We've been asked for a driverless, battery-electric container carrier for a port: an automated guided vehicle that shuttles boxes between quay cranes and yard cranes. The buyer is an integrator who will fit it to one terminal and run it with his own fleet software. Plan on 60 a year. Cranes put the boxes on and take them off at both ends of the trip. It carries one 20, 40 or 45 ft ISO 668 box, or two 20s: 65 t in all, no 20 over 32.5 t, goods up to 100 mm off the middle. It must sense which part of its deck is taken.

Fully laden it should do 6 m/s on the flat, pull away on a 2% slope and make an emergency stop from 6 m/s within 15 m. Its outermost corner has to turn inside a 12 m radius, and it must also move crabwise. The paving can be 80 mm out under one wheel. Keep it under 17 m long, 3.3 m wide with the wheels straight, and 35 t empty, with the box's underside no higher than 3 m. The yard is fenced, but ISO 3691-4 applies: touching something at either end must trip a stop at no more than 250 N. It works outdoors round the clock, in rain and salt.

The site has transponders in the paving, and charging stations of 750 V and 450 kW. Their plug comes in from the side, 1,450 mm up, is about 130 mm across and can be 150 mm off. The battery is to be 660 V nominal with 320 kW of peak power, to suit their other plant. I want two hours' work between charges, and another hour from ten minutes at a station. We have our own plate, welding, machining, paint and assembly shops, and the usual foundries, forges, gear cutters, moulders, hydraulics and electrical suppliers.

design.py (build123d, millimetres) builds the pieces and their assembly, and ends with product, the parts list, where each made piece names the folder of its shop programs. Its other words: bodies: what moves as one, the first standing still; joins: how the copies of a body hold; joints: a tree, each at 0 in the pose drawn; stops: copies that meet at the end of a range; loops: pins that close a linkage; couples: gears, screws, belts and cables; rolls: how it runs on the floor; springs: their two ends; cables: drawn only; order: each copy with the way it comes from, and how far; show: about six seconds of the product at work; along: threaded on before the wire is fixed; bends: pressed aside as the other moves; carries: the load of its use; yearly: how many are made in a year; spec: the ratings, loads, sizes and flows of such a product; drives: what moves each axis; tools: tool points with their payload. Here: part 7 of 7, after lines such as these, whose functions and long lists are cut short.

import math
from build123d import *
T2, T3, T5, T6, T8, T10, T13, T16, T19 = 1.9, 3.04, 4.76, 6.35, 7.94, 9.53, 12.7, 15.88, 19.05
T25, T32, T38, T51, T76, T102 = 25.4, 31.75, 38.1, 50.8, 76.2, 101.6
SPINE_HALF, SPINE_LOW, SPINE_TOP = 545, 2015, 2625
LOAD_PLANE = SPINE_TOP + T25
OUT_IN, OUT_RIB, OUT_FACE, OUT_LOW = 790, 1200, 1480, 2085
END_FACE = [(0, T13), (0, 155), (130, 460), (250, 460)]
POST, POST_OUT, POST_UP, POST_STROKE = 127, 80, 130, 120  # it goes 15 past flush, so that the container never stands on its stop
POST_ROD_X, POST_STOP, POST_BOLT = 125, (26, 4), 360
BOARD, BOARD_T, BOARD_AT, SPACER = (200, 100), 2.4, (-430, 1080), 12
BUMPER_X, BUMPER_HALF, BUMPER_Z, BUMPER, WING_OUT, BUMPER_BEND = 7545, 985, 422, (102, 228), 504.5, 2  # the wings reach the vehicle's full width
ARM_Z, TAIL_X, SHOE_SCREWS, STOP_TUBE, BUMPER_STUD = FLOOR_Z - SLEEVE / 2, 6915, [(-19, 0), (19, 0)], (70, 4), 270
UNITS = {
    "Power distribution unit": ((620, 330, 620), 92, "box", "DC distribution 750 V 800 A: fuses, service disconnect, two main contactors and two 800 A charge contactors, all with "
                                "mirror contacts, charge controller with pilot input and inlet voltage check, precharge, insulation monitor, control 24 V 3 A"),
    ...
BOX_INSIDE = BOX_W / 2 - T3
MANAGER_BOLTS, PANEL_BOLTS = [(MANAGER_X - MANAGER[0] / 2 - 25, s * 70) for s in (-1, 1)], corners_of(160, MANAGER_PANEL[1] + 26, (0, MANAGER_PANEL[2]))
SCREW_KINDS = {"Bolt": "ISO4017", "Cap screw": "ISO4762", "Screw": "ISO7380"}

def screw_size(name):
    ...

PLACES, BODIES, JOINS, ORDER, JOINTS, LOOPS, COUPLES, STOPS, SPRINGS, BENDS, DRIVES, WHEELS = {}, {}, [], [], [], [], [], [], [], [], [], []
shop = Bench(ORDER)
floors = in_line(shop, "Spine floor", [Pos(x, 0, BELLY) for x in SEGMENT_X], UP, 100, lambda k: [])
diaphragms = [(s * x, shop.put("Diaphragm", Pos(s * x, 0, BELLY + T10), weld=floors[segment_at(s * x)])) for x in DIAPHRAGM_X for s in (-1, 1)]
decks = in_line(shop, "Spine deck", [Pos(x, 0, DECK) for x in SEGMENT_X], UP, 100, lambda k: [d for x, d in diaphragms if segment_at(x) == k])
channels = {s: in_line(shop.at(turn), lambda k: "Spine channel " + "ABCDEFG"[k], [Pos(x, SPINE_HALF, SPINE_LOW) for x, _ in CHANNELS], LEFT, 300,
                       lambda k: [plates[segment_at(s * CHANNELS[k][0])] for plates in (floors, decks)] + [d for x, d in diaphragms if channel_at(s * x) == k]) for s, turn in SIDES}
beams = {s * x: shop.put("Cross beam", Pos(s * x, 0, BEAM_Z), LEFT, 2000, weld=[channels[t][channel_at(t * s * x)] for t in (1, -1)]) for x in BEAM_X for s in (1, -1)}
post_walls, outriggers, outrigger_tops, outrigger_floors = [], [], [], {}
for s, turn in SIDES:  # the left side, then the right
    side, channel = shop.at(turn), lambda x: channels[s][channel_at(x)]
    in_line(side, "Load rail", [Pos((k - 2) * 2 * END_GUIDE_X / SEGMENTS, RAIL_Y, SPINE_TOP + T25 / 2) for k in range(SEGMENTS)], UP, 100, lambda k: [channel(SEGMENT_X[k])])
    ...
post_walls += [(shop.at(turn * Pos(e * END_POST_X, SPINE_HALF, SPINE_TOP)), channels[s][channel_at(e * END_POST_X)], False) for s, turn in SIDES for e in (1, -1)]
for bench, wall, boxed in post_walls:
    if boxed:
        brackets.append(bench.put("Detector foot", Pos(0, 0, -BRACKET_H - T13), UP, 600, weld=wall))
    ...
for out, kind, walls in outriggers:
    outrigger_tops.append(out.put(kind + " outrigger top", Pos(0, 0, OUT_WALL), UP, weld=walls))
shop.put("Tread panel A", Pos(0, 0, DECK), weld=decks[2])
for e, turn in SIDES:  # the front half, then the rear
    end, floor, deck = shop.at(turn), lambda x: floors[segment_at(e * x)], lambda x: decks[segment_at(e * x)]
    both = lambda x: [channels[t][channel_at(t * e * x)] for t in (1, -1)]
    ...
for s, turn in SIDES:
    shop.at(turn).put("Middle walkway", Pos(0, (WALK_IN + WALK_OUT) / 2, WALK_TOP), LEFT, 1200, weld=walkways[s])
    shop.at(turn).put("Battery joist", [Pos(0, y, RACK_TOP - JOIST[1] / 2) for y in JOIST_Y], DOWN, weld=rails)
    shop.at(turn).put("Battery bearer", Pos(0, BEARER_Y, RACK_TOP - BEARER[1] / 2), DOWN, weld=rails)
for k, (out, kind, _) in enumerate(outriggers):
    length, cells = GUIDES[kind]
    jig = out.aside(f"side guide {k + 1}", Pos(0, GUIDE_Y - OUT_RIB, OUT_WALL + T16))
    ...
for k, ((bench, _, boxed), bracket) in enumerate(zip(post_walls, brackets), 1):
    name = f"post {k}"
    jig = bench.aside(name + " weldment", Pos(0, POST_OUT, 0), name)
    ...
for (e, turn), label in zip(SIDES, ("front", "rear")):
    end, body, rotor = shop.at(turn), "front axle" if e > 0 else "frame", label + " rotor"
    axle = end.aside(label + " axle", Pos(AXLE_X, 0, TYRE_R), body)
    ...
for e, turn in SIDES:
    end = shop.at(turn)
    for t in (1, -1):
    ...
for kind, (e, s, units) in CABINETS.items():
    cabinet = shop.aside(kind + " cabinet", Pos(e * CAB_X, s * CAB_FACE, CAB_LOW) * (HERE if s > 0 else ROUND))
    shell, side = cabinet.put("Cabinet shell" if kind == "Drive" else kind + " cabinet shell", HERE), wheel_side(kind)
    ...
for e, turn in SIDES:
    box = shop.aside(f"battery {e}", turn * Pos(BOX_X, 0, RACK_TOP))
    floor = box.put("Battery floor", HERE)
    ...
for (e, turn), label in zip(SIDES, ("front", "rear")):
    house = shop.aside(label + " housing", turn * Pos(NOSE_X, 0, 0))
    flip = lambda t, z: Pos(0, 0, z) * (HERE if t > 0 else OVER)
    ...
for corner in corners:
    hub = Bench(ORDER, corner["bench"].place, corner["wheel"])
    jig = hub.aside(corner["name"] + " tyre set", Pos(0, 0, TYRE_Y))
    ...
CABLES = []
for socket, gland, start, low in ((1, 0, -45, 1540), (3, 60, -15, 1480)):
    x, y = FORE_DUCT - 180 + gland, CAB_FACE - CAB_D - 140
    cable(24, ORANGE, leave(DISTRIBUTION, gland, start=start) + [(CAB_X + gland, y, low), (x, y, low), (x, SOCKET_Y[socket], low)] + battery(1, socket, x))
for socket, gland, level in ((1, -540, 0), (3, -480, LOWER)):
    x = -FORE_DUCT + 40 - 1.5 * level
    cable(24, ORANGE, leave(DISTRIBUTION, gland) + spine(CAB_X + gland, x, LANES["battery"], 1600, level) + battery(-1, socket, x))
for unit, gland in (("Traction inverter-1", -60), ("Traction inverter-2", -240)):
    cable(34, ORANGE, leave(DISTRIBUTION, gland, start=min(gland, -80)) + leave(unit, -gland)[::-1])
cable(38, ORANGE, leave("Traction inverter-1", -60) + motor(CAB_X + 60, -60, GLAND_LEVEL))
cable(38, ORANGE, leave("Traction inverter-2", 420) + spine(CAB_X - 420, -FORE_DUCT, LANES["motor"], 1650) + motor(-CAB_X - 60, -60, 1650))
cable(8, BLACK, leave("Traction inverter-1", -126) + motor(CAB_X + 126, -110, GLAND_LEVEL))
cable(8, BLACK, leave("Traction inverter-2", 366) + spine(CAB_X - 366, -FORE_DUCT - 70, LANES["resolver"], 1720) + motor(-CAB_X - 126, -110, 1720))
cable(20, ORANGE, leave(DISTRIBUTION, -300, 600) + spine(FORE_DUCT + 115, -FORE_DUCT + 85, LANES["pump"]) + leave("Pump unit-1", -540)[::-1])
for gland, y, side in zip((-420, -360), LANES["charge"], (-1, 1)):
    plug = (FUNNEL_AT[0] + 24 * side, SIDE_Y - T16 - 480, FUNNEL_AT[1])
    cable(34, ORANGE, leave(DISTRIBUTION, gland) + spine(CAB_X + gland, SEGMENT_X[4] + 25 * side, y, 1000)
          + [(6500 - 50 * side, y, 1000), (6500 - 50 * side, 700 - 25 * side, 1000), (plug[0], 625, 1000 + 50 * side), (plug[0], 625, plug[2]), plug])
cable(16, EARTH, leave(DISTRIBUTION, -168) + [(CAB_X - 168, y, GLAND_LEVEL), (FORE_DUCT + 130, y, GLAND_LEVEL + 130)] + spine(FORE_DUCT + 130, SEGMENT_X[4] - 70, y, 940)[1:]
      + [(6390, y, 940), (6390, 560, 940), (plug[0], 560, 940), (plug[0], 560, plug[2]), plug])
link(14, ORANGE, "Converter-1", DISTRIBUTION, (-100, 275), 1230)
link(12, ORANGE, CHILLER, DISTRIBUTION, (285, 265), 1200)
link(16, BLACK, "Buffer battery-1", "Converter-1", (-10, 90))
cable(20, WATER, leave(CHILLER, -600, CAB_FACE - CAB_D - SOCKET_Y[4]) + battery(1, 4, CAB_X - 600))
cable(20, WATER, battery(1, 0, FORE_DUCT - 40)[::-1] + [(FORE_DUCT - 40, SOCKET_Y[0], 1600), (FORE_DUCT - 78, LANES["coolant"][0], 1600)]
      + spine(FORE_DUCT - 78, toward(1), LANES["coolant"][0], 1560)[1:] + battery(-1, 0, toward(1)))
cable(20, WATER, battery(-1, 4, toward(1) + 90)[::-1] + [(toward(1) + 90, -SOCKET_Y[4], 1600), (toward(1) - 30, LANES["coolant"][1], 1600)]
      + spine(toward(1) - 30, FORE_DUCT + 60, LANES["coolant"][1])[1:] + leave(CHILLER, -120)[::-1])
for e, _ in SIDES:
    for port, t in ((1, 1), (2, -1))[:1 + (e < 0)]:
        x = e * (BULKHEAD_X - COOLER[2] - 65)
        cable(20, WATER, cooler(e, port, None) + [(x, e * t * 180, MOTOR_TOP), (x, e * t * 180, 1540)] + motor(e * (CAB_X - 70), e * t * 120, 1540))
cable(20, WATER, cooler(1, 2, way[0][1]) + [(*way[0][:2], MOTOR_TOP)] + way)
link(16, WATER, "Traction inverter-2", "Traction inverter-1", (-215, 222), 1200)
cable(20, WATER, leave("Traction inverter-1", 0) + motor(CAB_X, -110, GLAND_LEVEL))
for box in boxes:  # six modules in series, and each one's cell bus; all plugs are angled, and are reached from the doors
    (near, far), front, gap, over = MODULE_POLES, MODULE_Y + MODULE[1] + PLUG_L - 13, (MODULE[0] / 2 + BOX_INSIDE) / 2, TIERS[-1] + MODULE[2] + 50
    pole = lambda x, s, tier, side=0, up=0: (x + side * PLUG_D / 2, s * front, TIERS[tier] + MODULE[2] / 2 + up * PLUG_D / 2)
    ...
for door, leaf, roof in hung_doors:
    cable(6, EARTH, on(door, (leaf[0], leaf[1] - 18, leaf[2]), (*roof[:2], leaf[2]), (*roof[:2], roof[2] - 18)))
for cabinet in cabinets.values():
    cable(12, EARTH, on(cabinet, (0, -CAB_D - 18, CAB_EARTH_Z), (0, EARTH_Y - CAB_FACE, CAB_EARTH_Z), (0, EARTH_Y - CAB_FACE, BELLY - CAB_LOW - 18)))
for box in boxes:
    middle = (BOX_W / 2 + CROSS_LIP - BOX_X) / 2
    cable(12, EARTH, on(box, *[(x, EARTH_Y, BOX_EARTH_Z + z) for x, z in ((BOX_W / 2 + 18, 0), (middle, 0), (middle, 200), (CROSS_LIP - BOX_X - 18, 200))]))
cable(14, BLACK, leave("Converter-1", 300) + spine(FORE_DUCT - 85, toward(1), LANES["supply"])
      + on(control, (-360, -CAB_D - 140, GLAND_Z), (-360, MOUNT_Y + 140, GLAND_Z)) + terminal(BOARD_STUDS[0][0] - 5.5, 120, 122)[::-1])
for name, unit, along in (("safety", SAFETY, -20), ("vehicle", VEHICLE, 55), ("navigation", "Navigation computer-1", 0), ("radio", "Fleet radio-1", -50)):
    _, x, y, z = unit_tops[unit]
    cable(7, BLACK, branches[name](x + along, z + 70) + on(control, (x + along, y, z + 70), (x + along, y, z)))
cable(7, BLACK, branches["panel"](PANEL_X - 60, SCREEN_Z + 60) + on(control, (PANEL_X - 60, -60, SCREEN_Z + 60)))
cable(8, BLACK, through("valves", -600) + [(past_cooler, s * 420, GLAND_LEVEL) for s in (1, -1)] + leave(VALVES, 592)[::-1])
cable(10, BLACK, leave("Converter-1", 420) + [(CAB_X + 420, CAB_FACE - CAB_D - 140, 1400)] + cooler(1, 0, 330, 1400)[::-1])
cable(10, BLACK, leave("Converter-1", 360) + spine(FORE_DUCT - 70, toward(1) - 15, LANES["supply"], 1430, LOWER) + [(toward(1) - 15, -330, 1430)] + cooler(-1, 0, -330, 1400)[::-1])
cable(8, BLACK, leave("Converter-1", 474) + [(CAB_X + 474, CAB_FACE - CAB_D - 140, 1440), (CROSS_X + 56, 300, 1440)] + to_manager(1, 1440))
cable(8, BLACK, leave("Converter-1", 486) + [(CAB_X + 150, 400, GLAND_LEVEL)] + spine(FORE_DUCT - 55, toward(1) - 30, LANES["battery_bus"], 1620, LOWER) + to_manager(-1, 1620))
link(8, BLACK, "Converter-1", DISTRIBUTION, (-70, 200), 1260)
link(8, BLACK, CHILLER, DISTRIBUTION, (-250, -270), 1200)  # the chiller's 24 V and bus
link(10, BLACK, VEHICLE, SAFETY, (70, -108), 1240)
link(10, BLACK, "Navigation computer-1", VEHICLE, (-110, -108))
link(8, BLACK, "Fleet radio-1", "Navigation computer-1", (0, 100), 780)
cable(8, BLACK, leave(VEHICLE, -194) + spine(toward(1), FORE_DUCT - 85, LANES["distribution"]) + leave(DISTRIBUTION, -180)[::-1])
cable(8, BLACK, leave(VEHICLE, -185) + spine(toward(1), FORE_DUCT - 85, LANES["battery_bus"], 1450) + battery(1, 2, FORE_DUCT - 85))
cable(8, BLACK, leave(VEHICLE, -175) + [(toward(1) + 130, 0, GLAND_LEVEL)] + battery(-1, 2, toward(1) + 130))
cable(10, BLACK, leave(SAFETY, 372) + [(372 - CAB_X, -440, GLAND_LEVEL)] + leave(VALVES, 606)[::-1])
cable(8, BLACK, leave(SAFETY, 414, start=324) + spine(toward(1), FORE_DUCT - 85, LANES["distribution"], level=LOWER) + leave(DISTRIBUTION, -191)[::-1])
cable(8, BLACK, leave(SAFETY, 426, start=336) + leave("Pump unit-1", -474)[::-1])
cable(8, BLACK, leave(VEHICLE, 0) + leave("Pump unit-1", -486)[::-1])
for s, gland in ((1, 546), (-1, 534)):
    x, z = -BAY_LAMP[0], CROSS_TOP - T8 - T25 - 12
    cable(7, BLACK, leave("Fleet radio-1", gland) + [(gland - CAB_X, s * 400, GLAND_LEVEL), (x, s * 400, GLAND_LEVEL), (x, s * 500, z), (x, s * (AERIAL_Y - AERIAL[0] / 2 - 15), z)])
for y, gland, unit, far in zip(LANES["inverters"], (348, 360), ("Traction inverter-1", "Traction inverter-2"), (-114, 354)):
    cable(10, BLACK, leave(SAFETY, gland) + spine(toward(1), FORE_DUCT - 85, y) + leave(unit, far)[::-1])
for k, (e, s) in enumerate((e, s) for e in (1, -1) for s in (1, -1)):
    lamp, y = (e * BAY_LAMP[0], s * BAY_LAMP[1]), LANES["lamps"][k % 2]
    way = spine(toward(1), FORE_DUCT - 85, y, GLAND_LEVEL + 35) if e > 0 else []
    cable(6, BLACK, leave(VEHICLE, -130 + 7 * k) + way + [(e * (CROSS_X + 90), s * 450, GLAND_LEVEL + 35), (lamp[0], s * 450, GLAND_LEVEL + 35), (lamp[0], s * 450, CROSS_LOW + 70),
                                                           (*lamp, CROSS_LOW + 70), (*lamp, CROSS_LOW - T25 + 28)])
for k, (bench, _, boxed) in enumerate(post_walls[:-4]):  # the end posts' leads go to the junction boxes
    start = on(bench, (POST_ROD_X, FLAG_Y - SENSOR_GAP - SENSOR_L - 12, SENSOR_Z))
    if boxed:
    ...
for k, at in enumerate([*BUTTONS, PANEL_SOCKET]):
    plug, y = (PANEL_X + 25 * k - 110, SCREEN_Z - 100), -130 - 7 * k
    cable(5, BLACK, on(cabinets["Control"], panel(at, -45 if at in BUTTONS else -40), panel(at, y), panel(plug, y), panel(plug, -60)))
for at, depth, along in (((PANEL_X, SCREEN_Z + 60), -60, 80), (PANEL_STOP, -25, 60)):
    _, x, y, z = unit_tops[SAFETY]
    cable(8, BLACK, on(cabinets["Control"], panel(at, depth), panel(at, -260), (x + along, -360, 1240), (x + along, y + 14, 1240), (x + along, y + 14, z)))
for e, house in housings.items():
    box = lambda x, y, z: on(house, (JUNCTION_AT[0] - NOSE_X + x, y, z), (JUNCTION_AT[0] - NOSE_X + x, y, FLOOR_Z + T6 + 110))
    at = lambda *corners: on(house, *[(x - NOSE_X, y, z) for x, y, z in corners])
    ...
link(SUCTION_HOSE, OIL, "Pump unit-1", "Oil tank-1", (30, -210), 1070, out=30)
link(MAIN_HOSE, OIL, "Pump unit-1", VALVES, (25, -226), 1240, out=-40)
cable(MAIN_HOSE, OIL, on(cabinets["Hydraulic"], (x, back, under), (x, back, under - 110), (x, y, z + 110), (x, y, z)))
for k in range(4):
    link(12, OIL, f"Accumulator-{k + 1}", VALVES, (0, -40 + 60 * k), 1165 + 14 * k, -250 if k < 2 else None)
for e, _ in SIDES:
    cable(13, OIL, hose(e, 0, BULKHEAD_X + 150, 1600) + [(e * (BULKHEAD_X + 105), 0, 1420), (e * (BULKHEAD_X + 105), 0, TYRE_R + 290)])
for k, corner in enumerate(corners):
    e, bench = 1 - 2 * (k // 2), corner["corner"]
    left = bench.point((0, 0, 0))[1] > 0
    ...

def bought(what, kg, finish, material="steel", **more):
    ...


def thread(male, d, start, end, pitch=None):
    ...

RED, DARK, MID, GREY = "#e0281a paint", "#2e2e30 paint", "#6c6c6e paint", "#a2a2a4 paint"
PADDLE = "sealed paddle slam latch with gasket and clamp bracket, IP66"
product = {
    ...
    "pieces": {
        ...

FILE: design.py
        "Button ring": bought("trim ring 22.5 x 50 x 3 for a 22 mm button", 0.013, "aluminium", "aluminium"),
        "Ring nut": bought("ring nut M22 x 1.5", 0.01, "nickel", "brass", threads=[thread(False, 22, (0, 0, 0), (0, 0, -6), 1.5)]),
        "Post bolt": bought("hexagon bolt M12 x 360, 8.8, threaded for 49", 0.33, "zinc steel", threads=[thread(True, 12, (0, 0, 49 - POST_BOLT), (0, 0, -POST_BOLT))]),
        "Bumper stud": bought("stud bolt M16 x 270, 8.8, threaded at both ends", 0.42, "zinc steel", threads=[thread(True, 16, (0, 0, 0), (0, 0, -20)), thread(True, 16, (0, 0, 50 - BUMPER_STUD), (0, 0, -BUMPER_STUD))]),
        "Stud nut": {"bought": "ISO7040 M16", "finish": "zinc steel"},
        "Grommet": bought("membrane grommet for a 48 mm hole, IP67", 0.012, "black rubber", "rubber EPDM"),
        "Small grommet": bought("membrane grommet for a 22 mm hole, IP67", 0.004, "black rubber", "rubber EPDM"),
        "Hinge": bought("butt hinge 100 x 64, one leaf to weld", 0.25, "stainless steel", "stainless steel"),
        "Side hinge": bought("cranked loose-pin hinge 120 x 72, one leaf to weld", 0.35, "stainless steel", "stainless steel"),
        "Latch": bought(PADDLE, 0.6, "stainless steel", "stainless steel"),
        "Latch gasket": bought(PADDLE, 0.003, "black rubber", "foam rubber EPDM"),
        "Board spacer": bought("hexagon spacer M4 x 12, male and female", 0.004, "brass", "brass", threads=[thread(True, 4, (0, 0, 0), (0, 0, -6)), thread(False, 4, (0, 0, SPACER), (0, 0, SPACER - 8))]),
        "Battery module": bought("lithium-titanate battery module 110 V 133 Ah with cell protection and thermistors, air-cooled", 320, "#33475b paint", "aluminium"),
        "Battery manager": bought("battery string manager 750 V 400 A: management board, fuse, contactors, air-to-coolant exchanger with fan and leak sensor, 24 V 5 A, with a gasketed panel", 25, MID, "aluminium",
                                  threads=[thread(False, 6, (BOX_INSIDE, *q), (BOX_INSIDE - 14, *q)) for q in PANEL_BOLTS]),
        **{name: bought(what, kg, MID, "aluminium") for name, (_, kg, _, what) in UNITS.items()},
        **{name: {"bought": "{} M{}x{}".format(*screw_size(name)), "finish": "zinc steel"} for name in PLACES if name.rpartition(" M")[0] in SCREW_KINDS},
    },
    "bodies": BODIES,
    "joins": JOINS,
    "joints": JOINTS,
    "loops": LOOPS,
    "couples": COUPLES,
    "stops": STOPS,
    "springs": SPRINGS,
    "bends": BENDS,
    "drives": DRIVES,
    "rolls": {"along": [1, 0, 0], "wheels": WHEELS},
    "tools": [{"on": "Spine deck-3", "at": [0, 0, LOAD_PLANE], "payload_kg": 65000}],
    "carries": [{"on": outrigger_tops, "newtons": 65000 * 9.81}],
    # Rails. 660 V: two battery strings of 400 A and the charging socket, 750 A, meet in the distribution unit; its fuses feed two inverters (350 A), the pump (85 A),
    # the chiller (12 A) and the converter (7 A). 24 V: converter and buffer battery, 165 A. Two 20 A fuses in the converter feed the drive coolers (15 A), and one of 40 A
    # the interface board (10 mm2, 29 A), whose blade fuses feed both junction boxes, valve block, safety and vehicle controllers, navigation computer, radio and panel.
    # Three of 10 A feed the two battery managers (5 A each: fan, contactors and board) and the distribution unit (3.5 A: its contactors, and the chiller's control).
    # The socket's cores end on the two charge contactors. These close only at a stand, with the parking brakes on and the pilot made, and open when the pilot breaks, before
    # the poles part; the safety controller reads their mirror contacts and the inlet's voltage, and allows no travel until socket and cores are dead.
    # Each pole has its own single core: 150 mm2 from the batteries, 300 mm2 from the charging socket. The inverters' leads are two-core, 95 mm2, for 170 A rated.
    # Every door, cabinet and battery box has its own strap to the frame, which the charging socket earths.
    # Each motor has its inverter's three-phase cable (70 mm2, 250 A) and a resolver lead. The valve block drives the cylinders and both kinds of brake by its hoses.
    # The vehicle controller feeds the steering encoders and bay lamps (2.9 A with its own), and has only a bus to the battery managers, the pump's drive, the distribution
    # unit and, through that, the chiller. Post sensors, the panel, the valve block and the inverters' bus hang on the safety controller; scanners, antenna, lamps, end posts, bumper sensors and stop buttons on their end's junction box and its trunk.
    # The lead between the vehicle and safety controllers also takes the steering encoders' bus on to the safety controller, which limits laden turns by it and by both inverters' speeds.
    # Stop buttons have two contacts, each on its own input. On a stop, the safety controller's paired, monitored outputs take the torque off both inverters and the pump,
    # open both main contactors, whose mirror contacts it reads back, and let the valves apply the wheel brakes from the accumulators (0.17 g laden). The parking brakes
    # close 6 s later, at a stand.
    # Heat: the chiller serves the batteries alone; the front cooler takes the front motor and both inverters (12 kW), the rear one the rear motor (6 kW).
    "cables": CABLES,
    "order": ORDER,
    "show": [
        {"move": {"roll": 4000}, "seconds": 1.5},
        {"move": {"front left steering": 30, "rear left steering": -27, "front bumper left arm": 60, "front bumper right arm": 100,
                  **{f"post {k}": POST_UP - T25 for k in range(1, len(post_walls) + 1)}}, "seconds": 1.2},
        {"move": {"front left steering": 0, "rear left steering": 0, "front bumper left arm": 0, "front bumper right arm": 0}, "seconds": 1},
        {"move": {"roll": 0, "rear bumper left arm": 100, "rear bumper right arm": 60}, "seconds": 1.5},
    ],
    "spec": {"grams": 29000000, "size": [2 * BUMPER_X, 2 * (OUT_FACE + T10), SPINE_TOP + END_FACE[-1][1]], "volts": 660, "watts": 320000},
}
